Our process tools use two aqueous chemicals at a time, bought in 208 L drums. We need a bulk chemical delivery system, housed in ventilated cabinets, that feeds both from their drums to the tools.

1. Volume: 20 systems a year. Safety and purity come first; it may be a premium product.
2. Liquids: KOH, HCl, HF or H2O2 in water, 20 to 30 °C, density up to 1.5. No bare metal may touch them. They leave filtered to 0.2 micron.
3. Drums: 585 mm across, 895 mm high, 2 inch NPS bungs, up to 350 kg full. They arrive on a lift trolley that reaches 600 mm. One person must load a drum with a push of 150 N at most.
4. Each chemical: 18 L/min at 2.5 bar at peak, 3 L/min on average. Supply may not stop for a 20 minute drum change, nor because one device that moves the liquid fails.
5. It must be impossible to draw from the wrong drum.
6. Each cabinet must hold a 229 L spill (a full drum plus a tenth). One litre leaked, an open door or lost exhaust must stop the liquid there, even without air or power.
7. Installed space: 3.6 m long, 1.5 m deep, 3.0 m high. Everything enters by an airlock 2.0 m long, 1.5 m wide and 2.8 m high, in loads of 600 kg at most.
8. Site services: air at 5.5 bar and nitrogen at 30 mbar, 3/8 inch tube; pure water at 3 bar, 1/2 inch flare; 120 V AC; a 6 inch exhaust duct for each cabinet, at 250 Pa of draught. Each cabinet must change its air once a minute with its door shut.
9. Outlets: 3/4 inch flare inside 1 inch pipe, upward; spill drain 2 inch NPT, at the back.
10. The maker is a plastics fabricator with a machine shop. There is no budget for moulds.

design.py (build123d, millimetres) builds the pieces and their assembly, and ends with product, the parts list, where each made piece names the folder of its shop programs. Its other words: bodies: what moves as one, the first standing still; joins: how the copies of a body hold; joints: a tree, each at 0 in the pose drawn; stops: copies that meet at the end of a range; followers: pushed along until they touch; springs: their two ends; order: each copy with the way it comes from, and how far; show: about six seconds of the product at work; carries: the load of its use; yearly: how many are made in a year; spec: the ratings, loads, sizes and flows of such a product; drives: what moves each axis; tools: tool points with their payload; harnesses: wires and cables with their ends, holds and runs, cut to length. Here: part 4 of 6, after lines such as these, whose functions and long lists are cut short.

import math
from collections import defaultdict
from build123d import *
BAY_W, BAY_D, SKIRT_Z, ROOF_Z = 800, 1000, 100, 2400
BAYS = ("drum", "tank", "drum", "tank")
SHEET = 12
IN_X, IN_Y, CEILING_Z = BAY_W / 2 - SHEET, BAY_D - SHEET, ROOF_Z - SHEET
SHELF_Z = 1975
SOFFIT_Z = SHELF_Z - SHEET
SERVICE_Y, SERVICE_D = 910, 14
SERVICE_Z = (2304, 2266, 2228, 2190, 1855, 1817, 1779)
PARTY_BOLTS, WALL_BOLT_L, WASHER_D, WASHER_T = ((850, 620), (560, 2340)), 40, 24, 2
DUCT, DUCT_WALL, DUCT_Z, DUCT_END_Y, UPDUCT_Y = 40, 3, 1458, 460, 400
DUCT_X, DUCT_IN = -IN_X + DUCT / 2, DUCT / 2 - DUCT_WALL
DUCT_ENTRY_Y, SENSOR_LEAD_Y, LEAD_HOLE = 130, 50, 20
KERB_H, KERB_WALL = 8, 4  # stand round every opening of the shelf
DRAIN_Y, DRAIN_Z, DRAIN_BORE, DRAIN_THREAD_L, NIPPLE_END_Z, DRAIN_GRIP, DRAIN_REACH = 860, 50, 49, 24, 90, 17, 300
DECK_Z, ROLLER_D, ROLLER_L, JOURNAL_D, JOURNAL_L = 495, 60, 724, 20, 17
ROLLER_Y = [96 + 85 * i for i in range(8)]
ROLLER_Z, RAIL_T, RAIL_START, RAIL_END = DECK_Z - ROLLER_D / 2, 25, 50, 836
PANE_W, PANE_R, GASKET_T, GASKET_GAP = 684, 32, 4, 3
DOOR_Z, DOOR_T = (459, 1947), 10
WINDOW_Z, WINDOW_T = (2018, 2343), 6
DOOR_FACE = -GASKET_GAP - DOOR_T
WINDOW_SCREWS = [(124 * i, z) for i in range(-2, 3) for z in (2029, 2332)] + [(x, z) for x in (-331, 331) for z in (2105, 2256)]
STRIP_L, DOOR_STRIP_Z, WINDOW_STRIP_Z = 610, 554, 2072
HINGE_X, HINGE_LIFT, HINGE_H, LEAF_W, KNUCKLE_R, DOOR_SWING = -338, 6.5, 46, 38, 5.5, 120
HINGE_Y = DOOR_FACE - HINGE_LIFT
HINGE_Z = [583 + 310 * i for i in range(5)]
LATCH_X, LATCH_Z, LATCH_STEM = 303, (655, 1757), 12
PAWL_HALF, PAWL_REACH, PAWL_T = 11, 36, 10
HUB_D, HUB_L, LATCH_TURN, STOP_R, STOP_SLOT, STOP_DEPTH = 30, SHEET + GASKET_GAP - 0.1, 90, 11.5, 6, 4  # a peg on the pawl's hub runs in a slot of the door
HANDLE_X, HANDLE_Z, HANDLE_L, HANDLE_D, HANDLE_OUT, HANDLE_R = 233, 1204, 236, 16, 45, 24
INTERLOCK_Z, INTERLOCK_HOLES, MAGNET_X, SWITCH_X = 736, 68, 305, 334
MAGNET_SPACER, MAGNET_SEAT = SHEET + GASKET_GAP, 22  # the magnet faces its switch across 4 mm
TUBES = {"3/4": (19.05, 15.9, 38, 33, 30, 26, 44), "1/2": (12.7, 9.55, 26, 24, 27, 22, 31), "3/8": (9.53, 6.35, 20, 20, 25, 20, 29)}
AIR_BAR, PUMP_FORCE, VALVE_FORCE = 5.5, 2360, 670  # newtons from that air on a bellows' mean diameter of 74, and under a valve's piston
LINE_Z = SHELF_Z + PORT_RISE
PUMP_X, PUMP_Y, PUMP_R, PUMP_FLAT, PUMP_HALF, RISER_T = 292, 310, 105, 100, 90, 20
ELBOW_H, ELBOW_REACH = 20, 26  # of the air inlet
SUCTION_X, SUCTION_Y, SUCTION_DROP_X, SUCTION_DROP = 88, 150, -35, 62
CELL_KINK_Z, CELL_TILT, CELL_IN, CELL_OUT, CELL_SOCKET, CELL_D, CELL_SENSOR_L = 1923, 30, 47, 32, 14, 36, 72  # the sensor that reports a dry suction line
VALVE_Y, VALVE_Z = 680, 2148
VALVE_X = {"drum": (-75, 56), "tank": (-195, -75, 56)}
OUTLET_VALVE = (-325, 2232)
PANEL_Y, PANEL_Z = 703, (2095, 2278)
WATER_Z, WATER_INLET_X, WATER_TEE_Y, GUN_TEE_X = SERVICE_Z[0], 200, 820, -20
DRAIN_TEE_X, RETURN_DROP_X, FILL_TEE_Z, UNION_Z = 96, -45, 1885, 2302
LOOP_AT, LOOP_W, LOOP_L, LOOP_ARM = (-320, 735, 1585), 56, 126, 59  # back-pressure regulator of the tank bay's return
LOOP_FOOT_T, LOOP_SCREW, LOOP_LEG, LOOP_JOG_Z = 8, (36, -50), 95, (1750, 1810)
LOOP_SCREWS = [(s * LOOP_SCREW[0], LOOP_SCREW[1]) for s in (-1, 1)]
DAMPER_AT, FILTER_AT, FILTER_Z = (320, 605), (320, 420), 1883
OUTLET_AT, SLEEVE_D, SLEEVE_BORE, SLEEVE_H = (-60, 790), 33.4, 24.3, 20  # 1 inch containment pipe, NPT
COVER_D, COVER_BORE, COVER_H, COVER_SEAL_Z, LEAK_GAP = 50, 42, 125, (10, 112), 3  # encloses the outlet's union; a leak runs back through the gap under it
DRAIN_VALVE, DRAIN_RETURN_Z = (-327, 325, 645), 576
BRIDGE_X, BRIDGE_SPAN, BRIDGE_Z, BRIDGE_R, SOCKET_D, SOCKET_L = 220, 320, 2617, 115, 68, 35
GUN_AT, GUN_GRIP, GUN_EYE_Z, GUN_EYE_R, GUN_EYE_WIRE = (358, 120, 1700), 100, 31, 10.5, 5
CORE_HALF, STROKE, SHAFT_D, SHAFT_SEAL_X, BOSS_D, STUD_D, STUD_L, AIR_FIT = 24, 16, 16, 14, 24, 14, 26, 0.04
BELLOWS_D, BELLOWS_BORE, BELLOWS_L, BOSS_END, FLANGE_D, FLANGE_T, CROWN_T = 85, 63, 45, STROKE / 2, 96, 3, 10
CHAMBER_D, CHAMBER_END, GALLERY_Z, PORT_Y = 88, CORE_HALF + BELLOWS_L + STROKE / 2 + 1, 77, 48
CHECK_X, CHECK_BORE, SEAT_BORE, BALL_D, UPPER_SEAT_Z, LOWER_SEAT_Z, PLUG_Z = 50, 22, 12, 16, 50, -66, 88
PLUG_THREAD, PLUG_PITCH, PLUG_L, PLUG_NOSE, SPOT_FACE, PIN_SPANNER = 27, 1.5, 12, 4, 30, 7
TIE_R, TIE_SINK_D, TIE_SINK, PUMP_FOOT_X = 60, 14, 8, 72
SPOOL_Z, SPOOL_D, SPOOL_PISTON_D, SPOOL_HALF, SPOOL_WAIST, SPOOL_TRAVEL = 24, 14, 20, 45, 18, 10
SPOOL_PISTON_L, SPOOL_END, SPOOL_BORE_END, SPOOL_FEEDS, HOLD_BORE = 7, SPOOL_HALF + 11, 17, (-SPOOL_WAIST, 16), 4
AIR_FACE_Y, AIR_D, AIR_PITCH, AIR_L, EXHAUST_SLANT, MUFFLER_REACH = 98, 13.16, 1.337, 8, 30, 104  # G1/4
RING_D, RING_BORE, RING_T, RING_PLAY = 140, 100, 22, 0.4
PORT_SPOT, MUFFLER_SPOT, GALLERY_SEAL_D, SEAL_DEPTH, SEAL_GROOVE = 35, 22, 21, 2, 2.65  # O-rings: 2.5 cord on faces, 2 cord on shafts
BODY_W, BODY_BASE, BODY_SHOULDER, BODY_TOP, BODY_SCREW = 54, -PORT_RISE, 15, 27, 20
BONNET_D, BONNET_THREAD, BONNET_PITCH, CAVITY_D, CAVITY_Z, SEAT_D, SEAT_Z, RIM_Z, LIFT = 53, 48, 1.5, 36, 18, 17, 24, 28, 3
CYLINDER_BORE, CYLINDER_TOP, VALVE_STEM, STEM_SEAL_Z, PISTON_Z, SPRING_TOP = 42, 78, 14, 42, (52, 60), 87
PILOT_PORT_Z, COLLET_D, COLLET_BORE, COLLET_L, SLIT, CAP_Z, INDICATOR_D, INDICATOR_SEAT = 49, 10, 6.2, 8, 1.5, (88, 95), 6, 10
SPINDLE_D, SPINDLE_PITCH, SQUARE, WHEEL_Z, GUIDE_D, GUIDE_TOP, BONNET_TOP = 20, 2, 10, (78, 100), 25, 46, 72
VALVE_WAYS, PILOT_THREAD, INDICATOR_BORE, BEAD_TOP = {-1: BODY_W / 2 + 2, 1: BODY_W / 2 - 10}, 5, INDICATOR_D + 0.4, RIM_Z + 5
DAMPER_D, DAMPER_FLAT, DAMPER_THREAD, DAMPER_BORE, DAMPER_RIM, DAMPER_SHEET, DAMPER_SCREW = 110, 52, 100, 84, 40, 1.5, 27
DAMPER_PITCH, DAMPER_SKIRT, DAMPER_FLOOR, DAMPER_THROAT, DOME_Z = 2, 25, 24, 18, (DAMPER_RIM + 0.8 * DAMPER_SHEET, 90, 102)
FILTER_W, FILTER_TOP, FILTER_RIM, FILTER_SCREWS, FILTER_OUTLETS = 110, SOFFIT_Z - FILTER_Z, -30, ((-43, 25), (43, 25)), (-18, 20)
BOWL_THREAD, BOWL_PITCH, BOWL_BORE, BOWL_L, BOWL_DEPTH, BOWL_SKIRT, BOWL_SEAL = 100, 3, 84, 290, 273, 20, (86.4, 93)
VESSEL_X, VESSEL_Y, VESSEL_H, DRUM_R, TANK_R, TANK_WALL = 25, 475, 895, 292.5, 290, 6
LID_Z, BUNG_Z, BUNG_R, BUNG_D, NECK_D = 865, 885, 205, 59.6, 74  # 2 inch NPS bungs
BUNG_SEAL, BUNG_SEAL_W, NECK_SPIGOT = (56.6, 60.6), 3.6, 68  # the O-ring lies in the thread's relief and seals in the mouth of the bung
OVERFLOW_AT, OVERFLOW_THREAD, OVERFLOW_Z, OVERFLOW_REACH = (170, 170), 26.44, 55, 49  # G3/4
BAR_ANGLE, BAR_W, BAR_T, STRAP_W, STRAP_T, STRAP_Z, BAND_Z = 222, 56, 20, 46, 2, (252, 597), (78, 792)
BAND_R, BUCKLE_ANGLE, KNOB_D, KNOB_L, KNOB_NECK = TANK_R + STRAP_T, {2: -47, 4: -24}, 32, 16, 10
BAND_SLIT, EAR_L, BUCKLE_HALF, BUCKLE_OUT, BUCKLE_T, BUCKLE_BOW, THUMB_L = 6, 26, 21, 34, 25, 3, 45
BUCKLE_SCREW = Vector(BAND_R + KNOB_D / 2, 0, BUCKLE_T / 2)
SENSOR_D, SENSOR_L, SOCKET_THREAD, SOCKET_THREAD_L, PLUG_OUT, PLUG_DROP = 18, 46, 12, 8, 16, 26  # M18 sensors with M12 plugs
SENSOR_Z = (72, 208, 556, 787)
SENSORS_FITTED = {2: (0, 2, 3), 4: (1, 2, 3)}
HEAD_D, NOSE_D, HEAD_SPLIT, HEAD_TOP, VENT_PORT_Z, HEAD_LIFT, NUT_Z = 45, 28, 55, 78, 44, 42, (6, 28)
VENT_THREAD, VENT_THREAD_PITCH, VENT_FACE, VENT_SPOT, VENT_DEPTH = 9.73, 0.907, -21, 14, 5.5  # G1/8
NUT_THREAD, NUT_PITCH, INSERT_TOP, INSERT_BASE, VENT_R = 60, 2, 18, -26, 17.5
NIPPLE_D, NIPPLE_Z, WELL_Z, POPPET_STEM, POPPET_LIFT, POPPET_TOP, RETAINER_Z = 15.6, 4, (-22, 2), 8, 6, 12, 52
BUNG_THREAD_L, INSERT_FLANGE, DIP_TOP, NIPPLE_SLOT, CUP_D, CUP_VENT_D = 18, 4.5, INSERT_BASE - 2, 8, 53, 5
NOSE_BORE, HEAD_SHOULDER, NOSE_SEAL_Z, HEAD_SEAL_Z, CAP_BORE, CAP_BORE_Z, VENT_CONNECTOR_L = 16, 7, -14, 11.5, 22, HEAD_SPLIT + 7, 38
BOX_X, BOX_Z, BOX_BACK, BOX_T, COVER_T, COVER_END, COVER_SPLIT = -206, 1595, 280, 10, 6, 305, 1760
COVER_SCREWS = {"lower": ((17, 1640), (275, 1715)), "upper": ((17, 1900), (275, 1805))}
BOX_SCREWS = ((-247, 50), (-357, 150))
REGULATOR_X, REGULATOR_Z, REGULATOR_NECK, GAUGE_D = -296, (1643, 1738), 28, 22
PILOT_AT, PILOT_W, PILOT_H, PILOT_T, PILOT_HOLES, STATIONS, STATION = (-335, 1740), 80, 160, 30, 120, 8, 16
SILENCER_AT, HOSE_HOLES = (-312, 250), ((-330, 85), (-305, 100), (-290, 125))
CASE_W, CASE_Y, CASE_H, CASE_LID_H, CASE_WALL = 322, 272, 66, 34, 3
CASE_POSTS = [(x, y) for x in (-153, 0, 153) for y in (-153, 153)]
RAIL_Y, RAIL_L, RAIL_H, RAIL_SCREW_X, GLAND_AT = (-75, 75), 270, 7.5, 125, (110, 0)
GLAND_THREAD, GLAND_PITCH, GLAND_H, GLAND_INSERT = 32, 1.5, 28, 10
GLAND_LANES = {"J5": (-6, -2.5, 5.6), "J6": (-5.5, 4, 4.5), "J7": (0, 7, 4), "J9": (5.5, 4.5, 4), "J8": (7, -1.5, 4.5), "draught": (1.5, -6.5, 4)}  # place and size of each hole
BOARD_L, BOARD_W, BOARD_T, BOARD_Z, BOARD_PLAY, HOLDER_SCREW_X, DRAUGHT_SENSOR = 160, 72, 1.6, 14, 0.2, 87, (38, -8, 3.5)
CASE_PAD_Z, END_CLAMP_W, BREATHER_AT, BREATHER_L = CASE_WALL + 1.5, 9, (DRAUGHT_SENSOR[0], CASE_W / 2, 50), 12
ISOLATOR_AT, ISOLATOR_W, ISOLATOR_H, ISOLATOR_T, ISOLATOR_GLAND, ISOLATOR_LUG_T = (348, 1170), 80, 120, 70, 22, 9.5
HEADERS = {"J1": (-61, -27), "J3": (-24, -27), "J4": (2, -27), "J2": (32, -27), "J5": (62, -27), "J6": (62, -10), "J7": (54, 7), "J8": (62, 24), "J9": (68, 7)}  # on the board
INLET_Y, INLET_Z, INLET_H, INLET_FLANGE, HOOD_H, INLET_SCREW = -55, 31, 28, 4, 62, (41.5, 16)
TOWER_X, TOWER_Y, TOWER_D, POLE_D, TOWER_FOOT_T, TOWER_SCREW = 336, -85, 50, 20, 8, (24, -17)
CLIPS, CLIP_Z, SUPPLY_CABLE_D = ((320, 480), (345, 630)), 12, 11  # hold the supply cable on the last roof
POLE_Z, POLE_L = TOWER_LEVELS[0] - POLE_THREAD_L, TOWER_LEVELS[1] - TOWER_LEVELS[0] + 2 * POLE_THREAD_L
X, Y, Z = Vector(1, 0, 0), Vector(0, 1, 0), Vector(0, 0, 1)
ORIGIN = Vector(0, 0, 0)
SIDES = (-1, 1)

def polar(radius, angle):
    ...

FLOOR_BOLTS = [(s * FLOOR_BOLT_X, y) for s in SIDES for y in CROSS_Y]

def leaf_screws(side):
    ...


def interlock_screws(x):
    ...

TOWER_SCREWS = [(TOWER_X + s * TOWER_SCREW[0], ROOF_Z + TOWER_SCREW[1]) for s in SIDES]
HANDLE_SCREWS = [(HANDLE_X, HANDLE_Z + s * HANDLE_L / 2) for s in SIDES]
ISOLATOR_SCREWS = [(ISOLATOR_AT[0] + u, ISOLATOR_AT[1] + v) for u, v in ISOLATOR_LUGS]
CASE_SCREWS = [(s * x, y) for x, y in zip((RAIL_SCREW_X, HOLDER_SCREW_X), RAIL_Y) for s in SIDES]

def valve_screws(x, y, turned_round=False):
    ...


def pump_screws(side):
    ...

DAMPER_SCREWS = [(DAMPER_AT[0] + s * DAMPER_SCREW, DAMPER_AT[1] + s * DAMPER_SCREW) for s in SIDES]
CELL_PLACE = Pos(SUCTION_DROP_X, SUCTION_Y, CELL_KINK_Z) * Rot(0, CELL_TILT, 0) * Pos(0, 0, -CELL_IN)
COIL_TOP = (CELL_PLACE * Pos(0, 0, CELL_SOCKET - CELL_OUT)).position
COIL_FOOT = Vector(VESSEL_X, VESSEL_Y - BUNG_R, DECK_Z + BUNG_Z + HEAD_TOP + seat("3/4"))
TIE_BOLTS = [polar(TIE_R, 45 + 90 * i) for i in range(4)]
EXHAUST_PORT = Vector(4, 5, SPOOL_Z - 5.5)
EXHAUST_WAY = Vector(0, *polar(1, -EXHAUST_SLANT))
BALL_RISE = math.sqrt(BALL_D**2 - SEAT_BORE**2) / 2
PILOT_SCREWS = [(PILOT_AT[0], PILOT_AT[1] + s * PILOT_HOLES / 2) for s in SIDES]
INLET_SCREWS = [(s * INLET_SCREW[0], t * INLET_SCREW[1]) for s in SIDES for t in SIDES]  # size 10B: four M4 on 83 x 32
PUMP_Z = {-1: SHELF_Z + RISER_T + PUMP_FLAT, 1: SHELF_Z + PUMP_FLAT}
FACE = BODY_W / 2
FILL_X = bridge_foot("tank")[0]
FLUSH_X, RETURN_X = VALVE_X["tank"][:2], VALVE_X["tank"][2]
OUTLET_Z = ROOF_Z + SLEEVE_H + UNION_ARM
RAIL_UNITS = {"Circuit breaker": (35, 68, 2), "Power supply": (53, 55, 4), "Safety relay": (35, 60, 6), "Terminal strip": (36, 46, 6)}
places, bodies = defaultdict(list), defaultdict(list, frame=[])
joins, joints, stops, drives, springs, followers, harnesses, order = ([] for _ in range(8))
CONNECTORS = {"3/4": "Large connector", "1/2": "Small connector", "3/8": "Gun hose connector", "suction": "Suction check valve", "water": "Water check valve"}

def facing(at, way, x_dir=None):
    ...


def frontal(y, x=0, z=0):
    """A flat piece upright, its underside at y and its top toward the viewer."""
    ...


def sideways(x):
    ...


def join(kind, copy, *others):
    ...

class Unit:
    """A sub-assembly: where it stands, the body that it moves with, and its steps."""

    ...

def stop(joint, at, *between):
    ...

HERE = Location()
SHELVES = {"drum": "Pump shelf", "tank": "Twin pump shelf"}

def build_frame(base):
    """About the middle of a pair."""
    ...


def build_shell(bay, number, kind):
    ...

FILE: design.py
def build_pump(bay, name, side):
    """Gives the suction, flush and delivery connectors."""
    pump = bay.aside(Pos(side * PUMP_X, PUMP_Y, PUMP_Z[side]))
    core = pump.put("Pump core", HERE, Z * 40)
    ram = pump.aside(body=name)
    shaft = ram.put("Pump shaft", facing(ORIGIN, X, Y), X * 100)
    for s in SIDES:
        ram.put("Shaft O-ring", facing(X * s * SHAFT_SEAL_X, X), X * s * 60)
    pump.fit(ram, name + " shaft", X * 100)
    for s in SIDES:
        half = pump.within(Rot(0, 0, 90 - 90 * s))
        half.put("Gallery O-ring", [facing((CORE_HALF - SEAL_DEPTH / 2, 0, t * GALLERY_Z), X) for t in SIDES], X * 60)
        bellows = half.put("Bellows", facing(X * CORE_HALF, X), X * 60, body=name)
        half.put("Pump housing", HERE, X * 60)
        half.put("Check ball", Pos(CHECK_X, 0, UPPER_SEAT_Z + BALL_RISE), Z * 70)
        half.put("Screw plug", Pos(CHECK_X, 0, PLUG_Z), Z * 50)
        half.put("Check ball", Pos(CHECK_X, 0, LOWER_SEAT_Z + BALL_RISE), Z * -70)
        half.put("Suction seat", Pos(CHECK_X, 0, -PLUG_Z), Z * -50)
        half.put("Tension ring" if s > 0 else "Tapped tension ring", facing(X * (PUMP_HALF - RING_T), X, Y), X * 30)
        half.spring(bellows, ("frame", X * CORE_HALF), (name, X * (CORE_HALF + BELLOWS_L)))
        stop(name, -s * STROKE / 2, bellows, core)
    pump.put("Tie bolt", [facing((PUMP_HALF - TIE_SINK, y, z), X) for y, z in TIE_BOLTS], X * 190)
    shuttle = pump.aside(facing(Z * SPOOL_Z, Y, X), name + " spool")
    spool = shuttle.put("Shuttle spool", HERE, Z * 40)
    shuttle.put("Spool O-ring", Pos(0, 0, SPOOL_HALF + SPOOL_PISTON_L / 2), Z * 20)
    pump.fit(shuttle, name + " spool", Y * 160)
    plug = pump.put("Screw plug", facing((0, AIR_FACE_Y - PLUG_L, SPOOL_Z), Y), Y * 50)
    pump.put("Air elbow", frontal(-AIR_FACE_Y, 0, SPOOL_Z), Y * -30)
    pump.put("Pump muffler", facing(EXHAUST_PORT + EXHAUST_WAY * MUFFLER_REACH, EXHAUST_WAY), EXHAUST_WAY * 40)
    ports = [pump.connector(size, (0, s * PORT_Y, t * GALLERY_Z), Y * s) for size, s, t in (("suction", -1, -1), ("1/2", 1, -1), ("3/4", 1, 1))]
    pump.joint(name, "slide", ORIGIN, X, range=[-STROKE / 2, STROKE / 2])
    pump.joint(name + " spool", "slide", Z * SPOOL_Z, Y, range=[0, SPOOL_TRAVEL], holds_by="load")
    stop(name + " spool", 0, spool, core)
    stop(name + " spool", SPOOL_TRAVEL, spool, plug)
    drives.append({"joint": name, "by": [core, shaft], "rated": PUMP_FORCE, "peak": PUMP_FORCE, "speed": 80, "brake": False})
    bay.fit(pump, name, Z * 70, X * side * -80, Y * -450)
    bay.put("Long pump screw" if side < 0 else "Pump screw", [facing((*at, SOFFIT_Z), -Z) for at in pump_screws(side)], Z * -110, Y * 30, X * side * -250, Y * -400)
    return ports


def valve_port(valve, side, fitting):
    if fitting in CONNECTORS:
        return valve.connector(fitting, X * side * FACE, X * side)
    piece, arm = fitting
    return valve.put(piece, facing(X * side * FACE, X * side, arm), X * side * 30)


def screw_down(bay, valve_at, *moves):
    bay.put("Valve screw", [valve_at * facing((x, y, BODY_BASE - SHEET), -Z) for x, y in valve_screws(0, 0)], *moves)


def build_air_valve(bay, name, x, z, up, inlet, outlet, indicating=False):
    """On the valve panel, flowing up (1) or down (-1); a branch fitting is given with the side to which its arm points."""
    at = facing((x, VALVE_Y, z), -Y, Z * up)
    valve = bay.aside(at)
    cylinder = valve.put("Outlet valve cylinder" if indicating else "Valve cylinder", Rot(0, 0, 90 + 90 * up), Z * 40)
    valve.put("Stem O-ring", Pos(0, 0, STEM_SEAL_Z), Z * -40)
    piston, seal = valve.copy("Valve piston", body=name), valve.copy("Piston O-ring", Pos(0, 0, sum(PISTON_Z) / 2), name)
    plunger = valve.aside()
    plunger.step([piston], Z * 40)
    plunger.step([seal], Z * 40)
    valve.fit(plunger, name + " piston", Z * 60)
    diaphragm = valve.put("Valve diaphragm", HERE, Z * -30, body=name)
    body = valve.put("Valve body", HERE, Z * -30)
    spring = valve.put("Valve spring", Pos(0, 0, PISTON_Z[1]), Z * 30)
    cap = valve.put("Indicator cap" if indicating else "Valve cap", HERE, Z * 30)
    if indicating:
        join("press", valve.put("Valve indicator", HERE, Z * 40, body=name), piston)
    ends = [valve_port(valve, side, one if one in CONNECTORS else (one[0], Y * -up * one[1])) for side, one in zip(SIDES, (inlet, outlet))]
    join("snap", diaphragm, piston)
    valve.spring(diaphragm, ("frame", Z * BODY_TOP), (name, Z * BEAD_TOP))
    valve.joint(name, "slide", Z * STEM_SEAL_Z, Z, range=[0, LIFT])
    stop(name, 0, diaphragm, body)
    stop(name, LIFT, piston, cap)
    valve.spring(spring, (name, Z * PISTON_Z[1]), ("frame", Z * SPRING_TOP))
    drives.append({"joint": name, "by": [cylinder, piston], "rated": VALVE_FORCE, "peak": VALVE_FORCE, "speed": 20, "brake": False})
    bay.fit(valve, name, Y * -10, X * 40, Y * -720)
    screw_down(bay, at, Y * 35, Z * (PANEL_Z[0] - 48 - z), X * 40, Y * -800)
    return ends


def build_hand_valve(valve, name):
    body = valve.put("Valve body", HERE, X * 40)
    top = valve.aside()
    bonnet = top.put("Valve bonnet", HERE, Z * 40)
    spindle = top.put("Valve spindle", HERE, Z * -100, body=name)
    diaphragm = top.put("Valve diaphragm", HERE, Z * -30, body=name)
    join("press", top.put("Handwheel", HERE, Z * 40, body=name), spindle)
    valve.fit(top, name + " bonnet", Z * 30)
    join("snap", diaphragm, spindle)
    valve.spring(diaphragm, ("frame", Z * BODY_TOP), (name, Z * BEAD_TOP))
    valve.joint(name, "screw", Z * 60, Z, pitch=SPINDLE_PITCH, range=[0, WHEEL_TURN])
    stop(name, 0, diaphragm, body)
    stop(name, WHEEL_TURN, spindle, bonnet)


WHEEL_TURN = 360 * LIFT / SPINDLE_PITCH


def build_suction_valves(bay, number, sides):
    unit = bay.aside(Pos(0, SUCTION_Y, LINE_Z))
    fitting = unit.put("Suction tee" if len(sides) > 1 else "Suction elbow", HERE, Z * 40)
    seats, ends = [facing(X * s * SUCTION_X, Z, X * s) for s in sides], []
    for at, letter in zip(seats, "ab"):
        build_hand_valve(unit.within(at), f"suction valve {number}{letter}")
        ends.append(valve_port(unit.within(at), 1, "3/4"))
    bay.fit(unit, f"suction valves {number}", Z * 115, Y * -200)
    for at in seats:
        screw_down(bay, Pos(0, SUCTION_Y, LINE_Z) * at, Z * -90, Y * -220)
    sensor = bay.put("Empty sensor", CELL_PLACE, Z * -60, Y * -220)
    join("clamp", sensor, fitting)
    bay.within(CELL_PLACE).put("Sensor plug", facing(X * CELL_SENSOR_L, X, Z), X * 20, Y * -220)
    return sensor, ends


def build_drain_valve(bay, number):
    at = facing(DRAIN_VALVE, Z, -Y)
    valve = bay.aside(at)
    build_hand_valve(valve, f"drain valve {number}")
    ends = [valve_port(valve, s, "1/2") for s in SIDES]
    bay.fit(valve, f"drain valve {number}", Z * 10, X * 60, Y * -400)
    screw_down(bay, at, Z * -35, X * 60, Y * -380)
    return ends


def build_damper(bay, number, kind):
    damper = bay.aside(Pos(*DAMPER_AT, LINE_Z))
    damper.put("Twin damper base" if kind == "tank" else "Single damper base", HERE, Z * 40)
    damper.put("Damper diaphragm", Pos(0, 0, DAMPER_RIM), Z * 20)
    damper.put("Damper dome", HERE, Z * 30)
    damper.put("Charging valve", Pos(0, 0, DOME_Z[-1]), Z * 20)
    inlets = [damper.connector("3/4", -way * DAMPER_FLAT, -way) for way in ((X, Y) if kind == "tank" else (X,))]
    outlet = damper.connector("3/4", Z * BODY_BASE, -Z)
    bay.fit(damper, f"damper {number}", Z * 115, X * -80, Y * -680)
    bay.put("Valve screw", [facing((*at, SOFFIT_Z), -Z) for at in DAMPER_SCREWS], Z * -90, X * -80, Y * -700)
    return inlets, outlet


def build_filter(bay, number):
    at = Pos(*FILTER_AT, FILTER_Z)
    unit = bay.aside(at)
    head = unit.put("Filter head", HERE, Z * 40)
    ends = [unit.connector("3/4", Y * FILTER_W / 2, Y)] + [unit.connector(size, (-FILTER_W / 2, y, 0), -X) for size, y in zip(TUBES, FILTER_OUTLETS)]
    unit.put("Bowl O-ring", Pos(0, 0, FILTER_RIM + SEAL_DEPTH / 2), Z * -40)
    bowl = unit.aside(Pos(0, 0, FILTER_RIM))
    shell = bowl.put("Filter bowl", HERE, Z * 20)
    join("weld", bowl.put("Bowl floor", HERE, Z * -20), shell)
    cartridge = bowl.put("Filter cartridge", HERE, Z * BOWL_L)
    join("snap", cartridge, shell)
    join("press", cartridge, head)
    unit.fit(bowl, f"bowl {number}", Z * -50)
    bay.fit(unit, f"filter {number}", Z * -50, X * -80, Y * -540)
    bay.within(at).put("Filter screw", [Pos(*spot, FILTER_TOP + SHEET + KERB_H) for spot in FILTER_SCREWS], Z * 110, X * -80, Y * -480)
    return ends


def build_wet_side(bay, number, kind, rear):
    """Pumps, valves and tubes; gives the fittings that later runs end on."""
    sides = SIDES if kind == "tank" else (-1,)
    valve_in, valve_out = build_air_valve(bay, f"outlet valve {number}", *OUTLET_VALVE, 1, "3/4", "3/4", True)
    if kind == "tank":
        flush = [build_air_valve(bay, f"flush valve {number}{letter}", x, VALVE_Z, -1, "1/2", "water") for letter, x in zip("ab", FLUSH_X)]
        branch, elbow = build_air_valve(bay, f"return valve {number}", RETURN_X, VALVE_Z, -1, ("Return branch", 1), ("Swivel elbow", -1))
    else:
        flush = [build_air_valve(bay, f"flush valve {number}a", FLUSH_X[1], VALVE_Z, -1, ("Water branch", 1), "water")]
        elbow, _ = build_air_valve(bay, f"gun valve {number}", RETURN_X, VALVE_Z, 1, ("Swivel elbow", -1), "3/8")
    damper_in, damper_out = build_damper(bay, number, kind)
    filter_in, filter_out, bleed = build_filter(bay, number)
    pumps = [build_pump(bay, f"pump {number}{letter}", s) for letter, s in zip("ab", sides)]
    suction, suction_out = build_suction_valves(bay, number, sides)
    drain_in, drain_out = build_drain_valve(bay, number)
    gun = bay.put("Rinse gun", Pos(*GUN_AT), Z * 6, X * -100, Y * -250)
    join("linked", gun, f"Gun hook-{number}")
    for hand, (inlet, _, outlet), source, damper in zip(("Left", "Right"), pumps, suction_out, damper_in):
        bay.tube(f"{hand} suction tube", source, inlet)
        bay.tube(f"{hand} delivery tube", outlet, damper)
    bay.tube("Filter inlet tube", damper_out, filter_in)
    bay.tube("Filter outlet tube", filter_out, valve_in)
    bay.tube("Waste tube", drain_out, rear[0])
    if kind == "drum":
        bay.tube("Drum pump flush tube", flush[0][1], pumps[0][1])
        bay.tube("Drum bay drain tube", bleed, drain_in)
        bay.tube("Gun valve tube", flush[0][0], elbow)
        return {"suction": suction, "transfer": valve_out, "water": flush[0][0]}
    bay.tube("Left flush tube", flush[0][1], pumps[0][1])
    bay.tube("Right flush tube", flush[1][1], pumps[1][1])
    bay.tube("Return feed tube", bleed, branch)
    bay.tube("Tank bay drain tube", branch, drain_in)
    loop = bay.within(Pos(*LOOP_AT))
    regulator = loop.put("Back-pressure regulator", HERE, X * 250, Y * -850)
    loop.put("Box screw", [facing((LOOP_FOOT_T - LOOP_W / 2, y, z), X) for y, z in LOOP_SCREWS], X * 250, Y * -850)
    bay.tube("Return tube", elbow, regulator)
    corner = bay.copy("Union elbow", Pos(FLUSH_X[0], VALVE_Y, WATER_Z))
    manifold = bay.copy("Water manifold", Pos(FLUSH_X[1], VALVE_Y, WATER_Z))
    water_tee = bay.copy("Union tee", facing((WATER_INLET_X, WATER_TEE_Y, WATER_Z), -X, Y))
    fill_tee = bay.copy("Union tee", facing((FILL_X, VALVE_Y, FILL_TEE_Z), X, Z))
    reducer = bay.copy("Reducing union", Pos(FILL_X, VALVE_Y, UNION_Z))
    outlet = bay.copy("Outlet union", Pos(*OUTLET_AT, OUTLET_Z))
    by_hatch = (Z * 35, Y * -130, Z * -60, Y * -600)
    for tube, source, fitting, moves in (("Water drop tube", flush[0][0], corner, by_hatch), ("Water drop tube", flush[1][0], manifold, by_hatch), ("Water inlet tube", rear[1], water_tee, [Y * -900]),
                                         ("Regulator outlet tube", regulator, fill_tee, (Z * 28, X * 120, Z * -200, Y * -720)), ("Fill tube", fill_tee, reducer, by_hatch), ("Supply tube", valve_out, outlet, [Z * 35])):
        bay.tube(tube, source, fitting, shift=X * (FLUSH_X[1] - FLUSH_X[0]) * (fitting == manifold))
        bay.step([fitting], *moves)
    bay.tube("Water link tube", manifold, corner)
    bay.tube("Water feed tube", water_tee, manifold)
    return {"suction": suction, "transfer": reducer, "water": water_tee, "fill": fill_tee}

def build_pneumatic_box(bay, number):
    box = bay.aside()
    floor = box.put("Pneumatic box floor", Pos(0, 0, BOX_Z), Z * 20)
    front, back = box.put("Pneumatic box front", frontal(SHEET + BOX_T), Y * -20), box.put("Pneumatic box back", frontal(BOX_BACK), Y * 20)
    top = box.put("Pneumatic box top", Pos(0, 0, SOFFIT_Z - BOX_T), Z * 20)
    for deck in (floor, top):
        join("glue", deck, front, back)  # solvent cement
    for letter, z in zip("ab", REGULATOR_Z):
        at, name = frontal(SHEET, REGULATOR_X, z), f"regulator {number}{letter}"
        body = box.put("Regulator body", at, Y * 80, X * 130)
        box.put("Regulator nut", at, Y * -70)
        knob = box.put("Regulator knob", at, Y * -50, body=name)
        box.joint(name, "hinge", at.position - Y * 40, Y, holds_by=[knob, body])
    box.put("Pilot manifold", frontal(BOX_BACK - BOX_T, *PILOT_AT), X * 180)
    box.put("Box screw", [facing((x, BOX_BACK, z), Y) for x, z in PILOT_SCREWS], Y * 30)
    box.put("Pilot silencer", facing((*SILENCER_AT, BOX_Z), -Z), Z * -20)
    bay.fit(box, f"pneumatic box {number}", Z * -45, X * 80, Y * -330)
    bay.put("Long box screw", [Pos(*at, SHELF_Z + KERB_H) for at in BOX_SCREWS], Z * 100, X * 80, Y * -200)


def close_pneumatic_box(bay):
    for which, screws in COVER_SCREWS.items():
        bay.put(f"Pneumatic box {which} cover", sideways(BOX_X), X * 20, Z * -45, Y * -330)
        bay.put("Small screw", [facing((BOX_X + COVER_T, y, z), X) for y, z in screws], X * 25, Y * -300)


HOUSINGS, HOODS = {1: "Connector housing", -1: "Outlet housing"}, {1: "Connector hood", -1: "Outlet hood"}  # mains comes in at the right: what is live has sockets


def build_roof_box(bay, number):
    case = bay.within(Pos(0, CASE_Y, ROOF_Z))
    case.put("Roof box", HERE, Z * 80)
    case.put("Roof gland", Pos(*GLAND_AT, CASE_WALL), Z * 90)
    rail, holder = (case.put(piece, Pos(0, y, CASE_PAD_Z), Z * 80) for piece, y in zip(("Mounting rail", "Board holder"), RAIL_Y))
    case.put("Rail screw", [Pos(x, y, CASE_PAD_Z + 1) for x, y in CASE_SCREWS], Z * 90)
    on_rail, x = case.within(Pos(0, RAIL_Y[0], CASE_PAD_Z + RAIL_H)), -sum(width for width, _, _ in RAIL_UNITS.values()) / 2
    join("snap", on_rail.put("End clamp", Pos(x - END_CLAMP_W / 2, 0, 0), Z * 80), rail)
    for piece, (width, _, _) in RAIL_UNITS.items():
        join("snap", on_rail.put(piece, Pos(x + width / 2, 0, 0), Z * 80), rail)
        x += width
    for s in SIDES:
        inlet = case.within(inlet_place(s))
        housing = inlet.put(HOUSINGS[s], HERE, Z * 20)
        inlet.put("Connector screw", [Pos(u, v, INLET_FLANGE) for u, v in INLET_SCREWS], Z * 50)
        join("clamp", inlet.put(HOODS[s], Rot(0, 0, 90 - 90 * s), Z * 30), housing)
    join("snap", case.put("Interlock board", Pos(0, RAIL_Y[1], CASE_PAD_Z + BOARD_Z), Z * 80), holder)
    case.put("Roof box lid", Pos(0, 0, CASE_H), Z * 40)
    case.put("Lid screw", [Pos(x, y, CASE_H + CASE_LID_H) for x, y in CASE_POSTS], Z * 60)


def inlet_place(side):
    return facing((side * CASE_W / 2, INLET_Y, INLET_Z), X * side, Y * side)


def build_tower(bay):
    tower = bay.within(Pos(TOWER_X, 0, ROOF_Z))
    tower.put("Tower bracket", HERE, Y * -20)
    bay.put("Tower screw", [frontal(-TOWER_FOOT_T, x, z) for x, z in TOWER_SCREWS], Y * -130)
    tower.put("Tower pole", Pos(0, TOWER_Y, POLE_Z), Z * 30)
    tower.step([tower.copy(piece, Pos(0, TOWER_Y, 0)) for piece in ("Tower body", "Green lens", "Amber lens", "Red lens")], Z * 30)


def build_deck(bay, number, kind):
    """The rollers lie in open slots; those that the vessel doesn't stand on can be lifted out."""
    rollers, reach = [], {"drum": DRUM_R, "tank": TANK_R + ROLLER_D / 2}[kind]
    for i, y in enumerate(ROLLER_Y, 1):
        name = f"roller {number}-{i}"
        rollers.append(bay.copy("Deck roller", facing((0, y, ROLLER_Z), X), name))
        bay.joint(name, "hinge", (0, y, ROLLER_Z), X, lifts_off=abs(y - VESSEL_Y) > reach)
    bay.step(rollers, Z * 60, Y * -BAY_D)


def build_insert(bung, name, dipping, coded="Bung insert"):
    unit = bung.aside()
    insert = unit.put(coded, HERE, Z * 20)
    piece, z = ("Dip tube", DIP_TOP - DIP_L) if dipping else ("Foam cup", INSERT_BASE)
    join("weld" if dipping else "press", unit.put(piece, Pos(0, 0, z), Z * -40), insert)
    unit.put("Bung O-ring", Pos(0, 0, -BUNG_SEAL_W / 2), Z * -(DIP_L * dipping + 80))
    bung.fit(unit, name, Z * (DIP_L * dipping + 80))
    return insert


DIP_L = BUNG_Z + DIP_TOP - SHEET - 10
NUT_TURN = 360 * HEAD_LIFT / NUT_PITCH  # the nut leaves its thread after 12 mm and rises on with the head


def build_head(bung, name, insert, size, key=None):
    """A suction head has a large connector; the drum's is taken off at each change, so it has a key and a poppet."""
    lifts = key is not None
    head = bung.aside(body=name if lifts else None)
    body = head.put("Head body", HERE, Z * 20)
    if lifts:
        join("snap", head.put(key, HERE, Z * -40), body)
    head.put("Head O-ring", Pos(0, 0, HEAD_SEAL_Z), Z * -40)
    head.put("Nose O-ring", Pos(0, 0, NOSE_SEAL_Z), Z * -20)
    if lifts:
        poppet = head.put("Poppet", HERE, Z * 60, body=name + " poppet")
        spring = head.put("Poppet spring", Pos(0, 0, POPPET_TOP), Z * 60)
        join("press", head.put("Spring retainer", HERE, Z * 20), body)
    join("weld", head.put("Head cap", HERE, Z * 20), body)
    nut = head.put("Ring nut", HERE, Z * 80, body=name + " nut" if lifts else None)
    head.put("Vent connector" if size == "3/4" else "Vent relief valve", facing((VENT_FACE, 0, VENT_PORT_Z), -X), X * -30)
    connector = head.connector(size, Z * HEAD_TOP, Z)
    bung.fit(head, name, Z * (HEAD_LIFT + 30))
    if lifts:
        bung.joint(name + " nut", "screw", Z * INSERT_TOP, Z, pitch=NUT_PITCH, range=[0, NUT_TURN], comes_out=True)
        bung.joint(name, "slide", ORIGIN, Z, range=[0, HEAD_LIFT], comes_out=True)
        followers.append({"joint": name, "between": [body, nut], "toward": 1})
        head.joint(name + " poppet", "slide", Z * POPPET_TOP, Z, range=[-POPPET_LIFT, 0])
        followers.append({"joint": name + " poppet", "between": [poppet, insert], "toward": -1})
        stop(name + " poppet", -POPPET_LIFT, poppet, body)
        head.spring(spring, (name + " poppet", Z * POPPET_TOP), (name, Z * RETAINER_Z))
    return connector


BUNGS = {s: Pos(0, s * BUNG_R, BUNG_Z) for s in SIDES}
VESSEL_PLACE = Pos(VESSEL_X, VESSEL_Y, DECK_Z)
ROLL_OUT = VESSEL_Y - ROLLER_Y[0]
OUTWARD = Vector(*polar(1, BAR_ANGLE))


def on_tank(radius, z):
    return facing(OUTWARD * radius + Z * z, OUTWARD, Z.cross(OUTWARD))


def load_drum(bay, number, ends):
    name = f"drum {number}"
    drum = bay.aside(VESSEL_PLACE, name)
    drum.put("Drum", HERE, Z * 20)
    coded, key = ("Bung insert", "Key ring") if number == 1 else ("Second bung insert", "Second key ring")
    insert = build_insert(drum.within(BUNGS[-1]), f"insert {number}", True, coded)
    bay.fit(drum, name, Y * -830)
    bay.joint(name, "slide", VESSEL_PLACE.position, -Y, range=[0, ROLL_OUT], comes_out=True, lifts_off=True, after=opened(number))
    build_head(bay.within(VESSEL_PLACE * BUNGS[-1], name), f"head {number}", insert, "3/4", key)
    coil = bay.put("Suction coil", Pos(COIL_FOOT))
    bay.spring(coil, (f"head {number}", COIL_FOOT), ("frame", COIL_TOP))
    join("clamp", coil, ends["suction"])


def unlatched(number):
    return {f"latch {number}{letter}": LATCH_TURN for letter in "ab"}


def opened(number):
    return {**unlatched(number), f"door {number}": DOOR_SWING}


def build_band(tank, name, at, way):
    unit = tank.aside(at)
    band = unit.put("Clamp band", HERE, Z * 20)
    join("weld", unit.put("Band buckle", Pos(0, 0, (STRAP_W - BUCKLE_T) / 2), X * 40), band)
    unit.put("Thumb screw", facing((BUCKLE_SCREW.X, -BUCKLE_HALF, STRAP_W / 2), -Y), Y * -60)
    tank.fit(unit, name, way * 150)
    return band


def load_tank(bay, number, ends):
    tank = bay.aside(VESSEL_PLACE)
    shell = tank.put("Tank shell", HERE, Z * 20)
    floor, lid = tank.put("Tank floor", HERE, Z * -20), tank.put("Tank lid", Pos(0, 0, LID_Z - SHEET), Z * 50)
    join("weld", shell, floor, lid)
    join("weld", lid, *tank.put("Tank neck", [Pos(0, s * BUNG_R, LID_Z) for s in SIDES], Z * 40))
    straps = tank.put("Tank strap", [Pos(0, 0, z) for z in STRAP_Z], Z * VESSEL_H)
    join("weld", shell, *straps)
    bands = [build_band(tank, f"band {number}{letter}", Pos(0, 0, z) * Rot(0, 0, BUCKLE_ANGLE[number]), way) for letter, z, way in zip("ab", BAND_Z, (-Z, Z))]
    for band in bands:
        join("clamp", band, shell)
    join("weld", tank.put("Sensor bar", on_tank(BAND_R, 0), OUTWARD * 30), *bands)
    levels = [SENSOR_Z[i] for i in SENSORS_FITTED[number]]
    tank.put("Level sensor", [on_tank(BAND_R, z) for z in levels], OUTWARD * 40)
    inserts = [build_insert(tank.within(BUNGS[s]), f"insert {number}{letter}", s < 0) for letter, s in zip("ab", SIDES)]
    tank.put("Overflow valve", Pos(*OVERFLOW_AT, LID_Z), Z * 60)
    bay.fit(tank, f"day tank {number}", X * -VESSEL_X, Y * -830)
    tank = bay.within(VESSEL_PLACE)
    tank.put("Sensor plug", [on_tank(BAND_R + SENSOR_L, z) for z in levels], OUTWARD * 20)
    bay.tube("Tank drop tube", ends["fill"], build_head(tank.within(BUNGS[1]), f"fill head {number}", inserts[1], "1/2"))
    head = build_head(tank.within(BUNGS[-1]), f"head {number}", inserts[0], "3/4")
    join("clamp", bay.put("Suction coil", Pos(COIL_FOOT)), head, ends["suction"])


def strip_place(z):
    return Pos(0, -GASKET_GAP, z) * Rot(-45, 0, 0)


def hang_door(bay, number):
    name = f"door {number}"
    door = bay.aside(body=name)
    pane = door.put("Door", frontal(-GASKET_GAP), Y * -20)
    join("glue", pane, door.put("Door gasket", frontal(GASKET_T - GASKET_GAP), Y * 20), door.put("Drip strip", strip_place(DOOR_STRIP_Z), Y * 20))
    door.put("Door handle", frontal(DOOR_FACE, HANDLE_X, HANDLE_Z), Y * -20)
    door.put("Pane screw", [facing((x, -GASKET_GAP, z), Y) for x, z in HANDLE_SCREWS], Y * 50)
    door.put("Door magnet", facing((MAGNET_X, -GASKET_GAP, INTERLOCK_Z), Y, X), Y * 30)
    door.put("Magnet screw", [facing((x, MAGNET_SEAT - GASKET_GAP, z), Y) for x, z in interlock_screws(MAGNET_X)], Y * 50)
    bay.joint(name, "hinge", (HINGE_X, HINGE_Y, HINGE_Z[2]), -Z, range=[0, DOOR_SWING], after=unlatched(number), holds_by="hand")
    for letter, z in zip("ab", LATCH_Z):
        latch = f"latch {number}{letter}"
        door.put("Latch knob", frontal(DOOR_FACE, LATCH_X, z), Y * -90, body=latch)
        pawl = bay.put("Latch pawl", facing((LATCH_X, SHEET, z), Y, X), X * -30, Y * -50, body=latch)
        bay.put("Set screw", facing((LATCH_X - PAWL_HALF, SHEET + PAWL_T / 2, z), -X), X * -20, Y * -50, body=latch)
        door.joint(latch, "hinge", (LATCH_X, DOOR_FACE + DOOR_T / 2, z), Y, range=[0, LATCH_TURN], holds_by=[pawl, f"Front wall-{number}"])
        for turn in (0, LATCH_TURN):
            stop(latch, turn, pawl, pane)
    bay.fit(door, name, Y * -100)
    for z in HINGE_Z:
        leaves = [bay.copy("Hinge wall leaf", Pos(HINGE_X, HINGE_Y, z)), bay.copy("Hinge door leaf", Pos(HINGE_X, HINGE_Y, z), name)]
        bay.step(leaves, Y * -70)
    stop(name, DOOR_SWING, *reversed(leaves))
    stop(name, 0, f"Door gasket-{number}", f"Front wall-{number}")
    bay.put("Long hinge screw", [frontal(HINGE_Y - KNUCKLE_R, x, z) for x, z in leaf_screws(-1)], Y * -80)
    bay.put("Hinge screw", [frontal(HINGE_Y - KNUCKLE_R, x, z) for x, z in leaf_screws(1)], Y * -80, body=name)


def close_window(bay, number):
    unit = bay.aside()
    pane = unit.put("Window", frontal(-GASKET_GAP), Y * -20)
    join("glue", pane, unit.put("Window gasket", frontal(GASKET_T - GASKET_GAP), Y * 20), unit.put("Drip strip", strip_place(WINDOW_STRIP_Z), Y * 20))
    bay.fit(unit, f"window {number}", Y * -150)
    bay.put("Pane screw", [frontal(-GASKET_GAP - WINDOW_T, x, z) for x, z in WINDOW_SCREWS], Y * -40)


def bay_place(number):
    return Pos(BAY_W * (number - (len(BAYS) + 1) / 2), 0, 0)


def build_pair(site, first):
    """Two bays are welded and fitted out, then bolted onto their frame; gives the fittings that later runs end on."""
    pair, ends = site.aside(), {}
    build_frame(pair.within(Pos(BAY_W / 2, 0, 0)))
    for number in (first, first + 1):
        place, kind = pair.within(Pos(BAY_W * (number - first), 0, 0)), BAYS[number - 1]
        bay = place.aside()
        rear = build_shell(bay, number, kind)
        build_pneumatic_box(bay, number)
        ends[number] = build_wet_side(bay, number, kind, rear)
        place.fit(bay, f"bay {number}", Z * 50, X * 50)
        place.put("Floor bolt", [facing((*at, SKIRT_Z), -Z) for at in FLOOR_BOLTS], Z * -50)
        place.put("Sump valve", Pos(0, DRAIN_Y, DRAIN_Z), Z * -20, Y * 200)
    site.fit(pair, f"pair {first}", X * 50)
    return ends


def build_row():
    row, ends = {n: Unit(bay_place(n), "frame", order) for n in range(1, len(BAYS) + 1)}, {}
    for (number, site), kind in zip(row.items(), BAYS):
        if kind == "drum":
            ends |= build_pair(site, number)
        if number > 1:
            site.put("Wall bolt", [facing((-IN_X, y, z), X) for y, z in PARTY_BOLTS], X * 160, Z * -60, Y * -900)
            site.put("Wall nut", [facing((IN_X - BAY_W, y, z), -X) for y, z in PARTY_BOLTS], X * -100, Z * -60, Y * -900)
    for number, site in row.items():
        build_tower(site)
        build_roof_box(site, number)
    site.put("Main isolator", facing((ISOLATOR_AT[0], BAY_D, ISOLATOR_AT[1]), Y, X), Y * 30)
    site.put("Small screw", [facing((x, BAY_D + ISOLATOR_LUG_T, z), Y) for x, z in ISOLATOR_SCREWS], Y * 110)
    join("weld", "Tank bay roof-2", *site.put("Cable clip", [Pos(*at, ROOF_Z) for at in CLIPS], Z * 30))
    join("press", "Right end wall-1", *site.put("Blanking plug", [facing((BAY_W / 2, SERVICE_Y, z), X) for z in SERVICE_Z], X * 20))
    for number in list(row)[::2]:
        drum_bay, tank_bay = row[number], row[number + 1]
        if number > 1:
            plug = drum_bay.put("Long blanking plug", facing((-IN_X, SERVICE_Y, WATER_Z), X), X * 120, Y * -BAY_D)  # shuts the water port in both walls between the pairs
            join("press", plug, f"Left party wall-{number - 1}", f"Right party wall-{number - 1}")
        adapters = drum_bay.put("Bridge adapter", [Pos(x, VALVE_Y, ROOF_Z) for x in (BRIDGE_X, BRIDGE_X + BRIDGE_SPAN)], Z * 30)
        bridge = drum_bay.aside(Pos(BRIDGE_X + BRIDGE_SPAN / 2, VALVE_Y, BRIDGE_Z))
        pipe = bridge.put("Bridge pipe", facing(X * (BRIDGE_R - BRIDGE_SPAN / 2), X), Z * 20)
        for s, adapter in zip(SIDES, adapters):
            join("glue", bridge.put("Bridge bend", Rot(0, 0, 90 + 90 * s) * Pos(BRIDGE_R - BRIDGE_SPAN / 2, 0, -BRIDGE_R), X * s * 50), pipe, adapter)  # solvent cement
        drum_bay.fit(bridge, f"bridge {number}", Z * 60)
        cover = tank_bay.aside(Pos(*OUTLET_AT, ROOF_Z))
        join("rests", cover.put("Outlet cover", HERE, Z * 20), f"Tank bay roof-{(number + 1) // 2}")
        for s, z in zip(SIDES, COVER_SEAL_Z):
            cover.put("Cover O-ring", Pos(0, 0, z), Z * s * 40)
        tank_bay.fit(cover, f"outlet cover {number + 1}", Z * 130)
        drum_bay.tube("Transfer tube", ends[number]["transfer"], ends[number + 1]["transfer"])
        tank_bay.tube("Water header tube", ends[number]["water"], ends[number + 1]["water"])
        load_drum(drum_bay, number, ends[number])
        load_tank(tank_bay, number + 1, ends[number + 1])
    for number, site in row.items():
        close_pneumatic_box(site)
        hang_door(site, number)
        close_window(site, number)
    return row


ROW = build_row()


# Supplies, loads and their leads, for each bay:
#   120 V AC 2 A for the row: mains cable, lockable main isolator with 6 A fuses, supply cable; then, with the two stop channels and the bus,
#   by heavy-duty plugs from box to box; earth is on the plugs' own leading contact, which bonds their shells;
#   the stop button and screen stand apart, at the remote controller
#   24 V DC 2.5 A: power supply behind the breaker; the safety relay switches the share of the pumps and chemical valves, 0.4 A;
#   the manifold's last station, for the gun valve, is on the unswitched supply, so that the gun rinses with the door open
#   pumps and air valves: stations of the pilot manifold, by the pump and pilot hoses; the manifold by its valve cable
#   level sensors and empty sensor: inputs of the pilot manifold, by the level cables and the empty cable
#   door switch, leak sensors and signal tower: interlock board, by the door, leak and tower cables;
#   its draught sensor has one hose to the cabinet and one to the room
#   stop chain, each channel: controller, door switch, its own sump relay and exhaust relay on the board, safety relay;
#   a drum bay's chain starts from the end of its tank bay's, so that a trip there stops the filling too
#   air, 5.5 bar: rear bulkhead, through both regulators, to the pump zone and the pilot zone of the manifold
#   nitrogen, 30 mbar blanket: rear bulkhead, through a check valve, to the suction head; a day tank breathes out at 40 mbar into the exhaust
#   spills: the shelf's drain hose and the day tank's overflow hose end beside the leak sensors
#   pure water, 3 bar: rear bulkhead of the tank bay, to the flush valves and by the gun hoses to the rinse guns


def end(bay, on, by, at, out, **more):
    return {"on": on, "by": by, "at": bay.point(at), "out": bay.way(out), **more}


def run(bay, *via, **more):
    return {"via": [bay.point(one) if isinstance(one, tuple) else one for one in via], **more}


def hold(bay, at, along, on=None):
    return {"at": bay.point(at), "along": bay.way(along), **({"by": "glue", "on": on} if on else {})}


def lead(kind, d, start, finish, cores=(), pins=None):
    """The cores go to pins 1, 2 and so on; pins names others at the far end."""
    cores = [[net, str(i), str(pins[i - 1] if pins else i), colour, amps] for i, (net, colour, amps) in enumerate(cores, 1)]
    return {"kind": kind, "d": d, "from": start, "to": finish, **({"cores": cores} if cores else {})}


def harness(name, after, ends, runs, cables, holds=None, **more):
    harnesses.append({"name": name, "after": after, "ends": ends, "holds": holds or {}, "runs": runs, "cables": cables, **more})


def station(bay, number, i):
    return end(bay, f"Pilot manifold-{number}", "fitting", (PILOT_AT[0] + PILOT_W / 2, STATION_Y, station_z(i)), X)


def station_z(i):
    return PILOT_AT[1] + STATION * (i - (STATIONS - 1) / 2)


def ducted(lane):
    """From a hole in the pneumatic box through both ducts into the pump room."""
    x, hole = DUCT_X + LANES[lane], HOSE_HOLES[lane]
    entry, corner = ((-20, 45), (5, 10), (50, 0)), ((-28, -7), (-3, 3), (7, 28))
    return (*hole, BOX_Z), *[(x, DUCT_ENTRY_Y + y, DUCT_Z + z) for y, z in entry], *[(x, UPDUCT_Y + y, DUCT_Z + z) for y, z in corner], (x, UPDUCT_Y, SHELF_Z)


def trunk(bay, number, lane, holds, *last):
    """Leads are sleeved where they show, and lie bare in the ducts."""
    points = ducted(lane)
    holds |= {"box": hold(bay, (*HOSE_HOLES[lane], BOX_Z + 30), -Z), "duct": hold(bay, (DUCT_X + LANES[lane], DUCT_ENTRY_Y + 100, DUCT_Z), Y)}
    return [run(bay, "box", 300 + 2 * lane, *points[:3], "duct", cover="sleeve"), run(bay, "duct", 0, *points[4:], *last, "room", dressed=True, **{"in": f"Rising duct-{number}"})]


def nearest(piece, bay, at):
    spot = Vector(bay.point(at))
    return f"{piece}-{1 + min(range(len(places[piece])), key=lambda i: (places[piece][i].position - spot).length)}"


STATION_Y, PILOT_Y, PILOT_Z, LANES = BOX_BACK - BOX_T - PILOT_T / 2, VALVE_Y - PILOT_PORT_Z, 2060, (-11, -4, 5)
VALVE_STATIONS = {"drum": (2, 3, STATIONS - 1), "tank": (2, 3, 4, 5)}
PUMP_HOSE_L, PILOT_HOSE_L = {-1: (400, 345), 1: (650, 445)}, dict(zip((OUTLET_VALVE[0], *VALVE_X["tank"]), (285, 335, 460, 595)))
MAINS_CORES = [("L", "brown", 2), ("N", "blue", 2), ("PE", "green-yellow", 0)]
MAINS_POLES, SIGNAL_POLES = ["1", "2", "PE"], [str(pole) for pole in range(4, 11)]  # of the heavy-duty plugs; pole 3 stays empty between mains and signals
LINK_CORES = [("STOP1", "black", 0.1), ("STOP2", "grey", 0.1), ("0V", "pink", 0.1), ("BUS_A", "white", 0.1), ("BUS_B", "violet", 0.1)]
LEFT_CORES, RIGHT_CORES = (LINK_CORES + [(f"{net}1", "red", 0.02), (f"{net}2", "orange", 0.02)] for net in ("CHAIN", "NEXT"))  # a bay hands its chain's result to the left
VALVE_CORES = [("+24V", "brown", 0.2), ("0V", "blue", 0.6), ("+24V_SAFE", "black", 0.4), ("BUS_A", "white", 0.1), ("BUS_B", "grey", 0.1)]
RELAY_CORES = [("+24V", "red", 0.5), ("0V", "blue", 0.1), ("CHAIN1", "black", 0.02), ("CHAIN2", "grey", 0.02), ("RESET", "white", 0.02), ("+24V_SAFE", "orange", 0.4)]
DOOR_PINS = ["STOP1", "NEXT1", "DOOR1", "STOP2", "NEXT2", "DOOR2"]
TOWER_CORES = [("+24V", "brown", 0.13), ("GREEN", "green", 0.04), ("AMBER", "yellow", 0.04), ("RED", "red", 0.04)]
UNDER_GLAND_Z, GLAND_TOP, ARCH_Z = CEILING_Z - 50, ROOF_Z + CASE_WALL + GLAND_H, ROOF_Z + 86


def shelf_of(number):
    return f"{SHELVES[BAYS[number - 1]]}-{(number + 1) // 2}"


def back_wall(number):
    return f"{BAYS[number - 1].capitalize()} bay back wall-{(number + 1) // 2}"


def left_wall(number):
    return f"Left party wall-{number - 1}" if number > 1 else "Left end wall-1"


def right_wall(number):
    return f"Right party wall-{number}" if number < len(BAYS) else "Right end wall-1"


def pipe_pumps(bay, number, kind):
    ends, cables = {}, []
    holds = {"room": hold(bay, ((8 if kind == "tank" else 4.5) - IN_X, 465, 2055), (Y + Z).normalized(), left_wall(number))}
    runs = trunk(bay, number, 2, holds)
    for i, s in enumerate(SIDES if kind == "tank" else (-1,)):
        x, y, z = s * PUMP_X, PUMP_Y - AIR_FACE_Y - ELBOW_H, PUMP_Z[s] + SPOOL_Z + ELBOW_REACH
        ends |= {f"s{i}": station(bay, number, i), f"p{i}": end(bay, nearest("Air elbow", bay, (x, y, z)), "fitting", (x, y, z), Z)}
        holds[f"roof{i}"] = hold(bay, (s * 200 - 120, 400, CEILING_Z - 4.5), X if s > 0 else -Y, roof_of(number))
        runs += [run(bay, f"s{i}", 200 + 10 * i, (-250, 215, station_z(i) + 10), "box"), run(bay, "room", PUMP_HOSE_L[s][0], (-350, 520, 2150), f"roof{i}", PUMP_HOSE_L[s][1], f"p{i}")]
        cables.append(lead("white PU hose", 8, f"s{i}", f"p{i}"))
    harness(f"Pump air {number}", f"Tower body-{number}", ends, runs, cables, holds)


def pipe_pilots(bay, number, kind):
    ends, cables = {}, []
    holds = {"room": hold(bay, (7 - IN_X, 560, PILOT_Z), Y, left_wall(number))}
    runs = trunk(bay, number, 1, holds, (DUCT_X - 6, 450, 2010), (7 - IN_X, 520, PILOT_Z))
    for i, (x, z) in zip(VALVE_STATIONS[kind], [OUTLET_VALVE] + [(x, VALVE_Z) for x in VALVE_X[kind]]):
        port_at = (x + BONNET_D / 2, PILOT_Y, z)
        ends |= {f"s{i}": station(bay, number, i), f"v{i}": end(bay, nearest("Valve cylinder" if i > 2 else "Outlet valve cylinder", bay, port_at), "fitting", port_at, X)}
        runs += [run(bay, f"s{i}", 200 + 10 * i, (-265, 220, station_z(i)), "box"), run(bay, "room", PILOT_HOSE_L[x], (x, PILOT_Y - 12, PILOT_Z), (x + 62, PILOT_Y - 12, z - 35), f"v{i}")]
        cables.append(lead("white PU hose", 4, f"s{i}", f"v{i}"))
    harness(f"Pilot air {number}", f"Tower body-{number}", ends, runs, cables, holds)


def wire_manifold(bay, number):
    ends = {"node": end(bay, f"Pilot manifold-{number}", "M12 5", (PILOT_AT[0], STATION_Y, PILOT_AT[1] + PILOT_H / 2), Z)}
    holds = {"wall": hold(bay, (3 - IN_X, 120, 1800), -Z, left_wall(number)), "room": hold(bay, (3 - IN_X, 445, 2080), Z, left_wall(number)), "high": hold(bay, (3 - IN_X, 445, 2320), Z, left_wall(number)),
             "roof": hold(bay, (-60, 330, CEILING_Z - 3), X, roof_of(number))}
    runs = [run(bay, "node", 255, (PILOT_AT[0] - 20, 190, 1915), "wall", 195, "box"), *trunk(bay, number, 0, holds, (3 - IN_X, 435, 2030)), run(bay, "room", 245, "high", 390, (-330, 425, CEILING_Z - 25), (-170, 350, CEILING_Z - 12), "roof"),
            to_board(bay, number, "J5", ends, holds, (40, CASE_Y + 20, UNDER_GLAND_Z))]
    harness(f"Valve cable {number}", f"Interlock board-{number}", ends, runs, [lead("5x0.25 screened twisted pair cable", 5.6, "node", "board", VALVE_CORES)], holds)


def to_board(bay, number, ref, ends, holds, *points):
    """From the hold under the roof through the gland, where each cable has a hole of its own, and in an arch onto a header."""
    (x, y), (u, v) = in_gland(ref), HEADERS[ref]
    ends["board"] = header(number, ref, fitted_in_place=True)
    holds["gland"] = hold(bay, (x, y, GLAND_TOP - GLAND_INSERT / 2), Z) | {"by": f"Roof gland-{number}"}
    return run(bay, "roof", 0, *points, (x, y, UNDER_GLAND_Z), "gland", 0, (x, y, ARCH_Z), (u, CASE_Y + RAIL_Y[1] + v, ARCH_Z), "board", dressed=True)


def header(number, ref, **more):
    return {"board": f"Interlock board-{number}", "ref": ref, "keyed": "coding pins", **more}


def in_gland(which):
    u, v, _ = GLAND_LANES[which]
    return GLAND_AT[0] + u, CASE_Y + GLAND_AT[1] + v
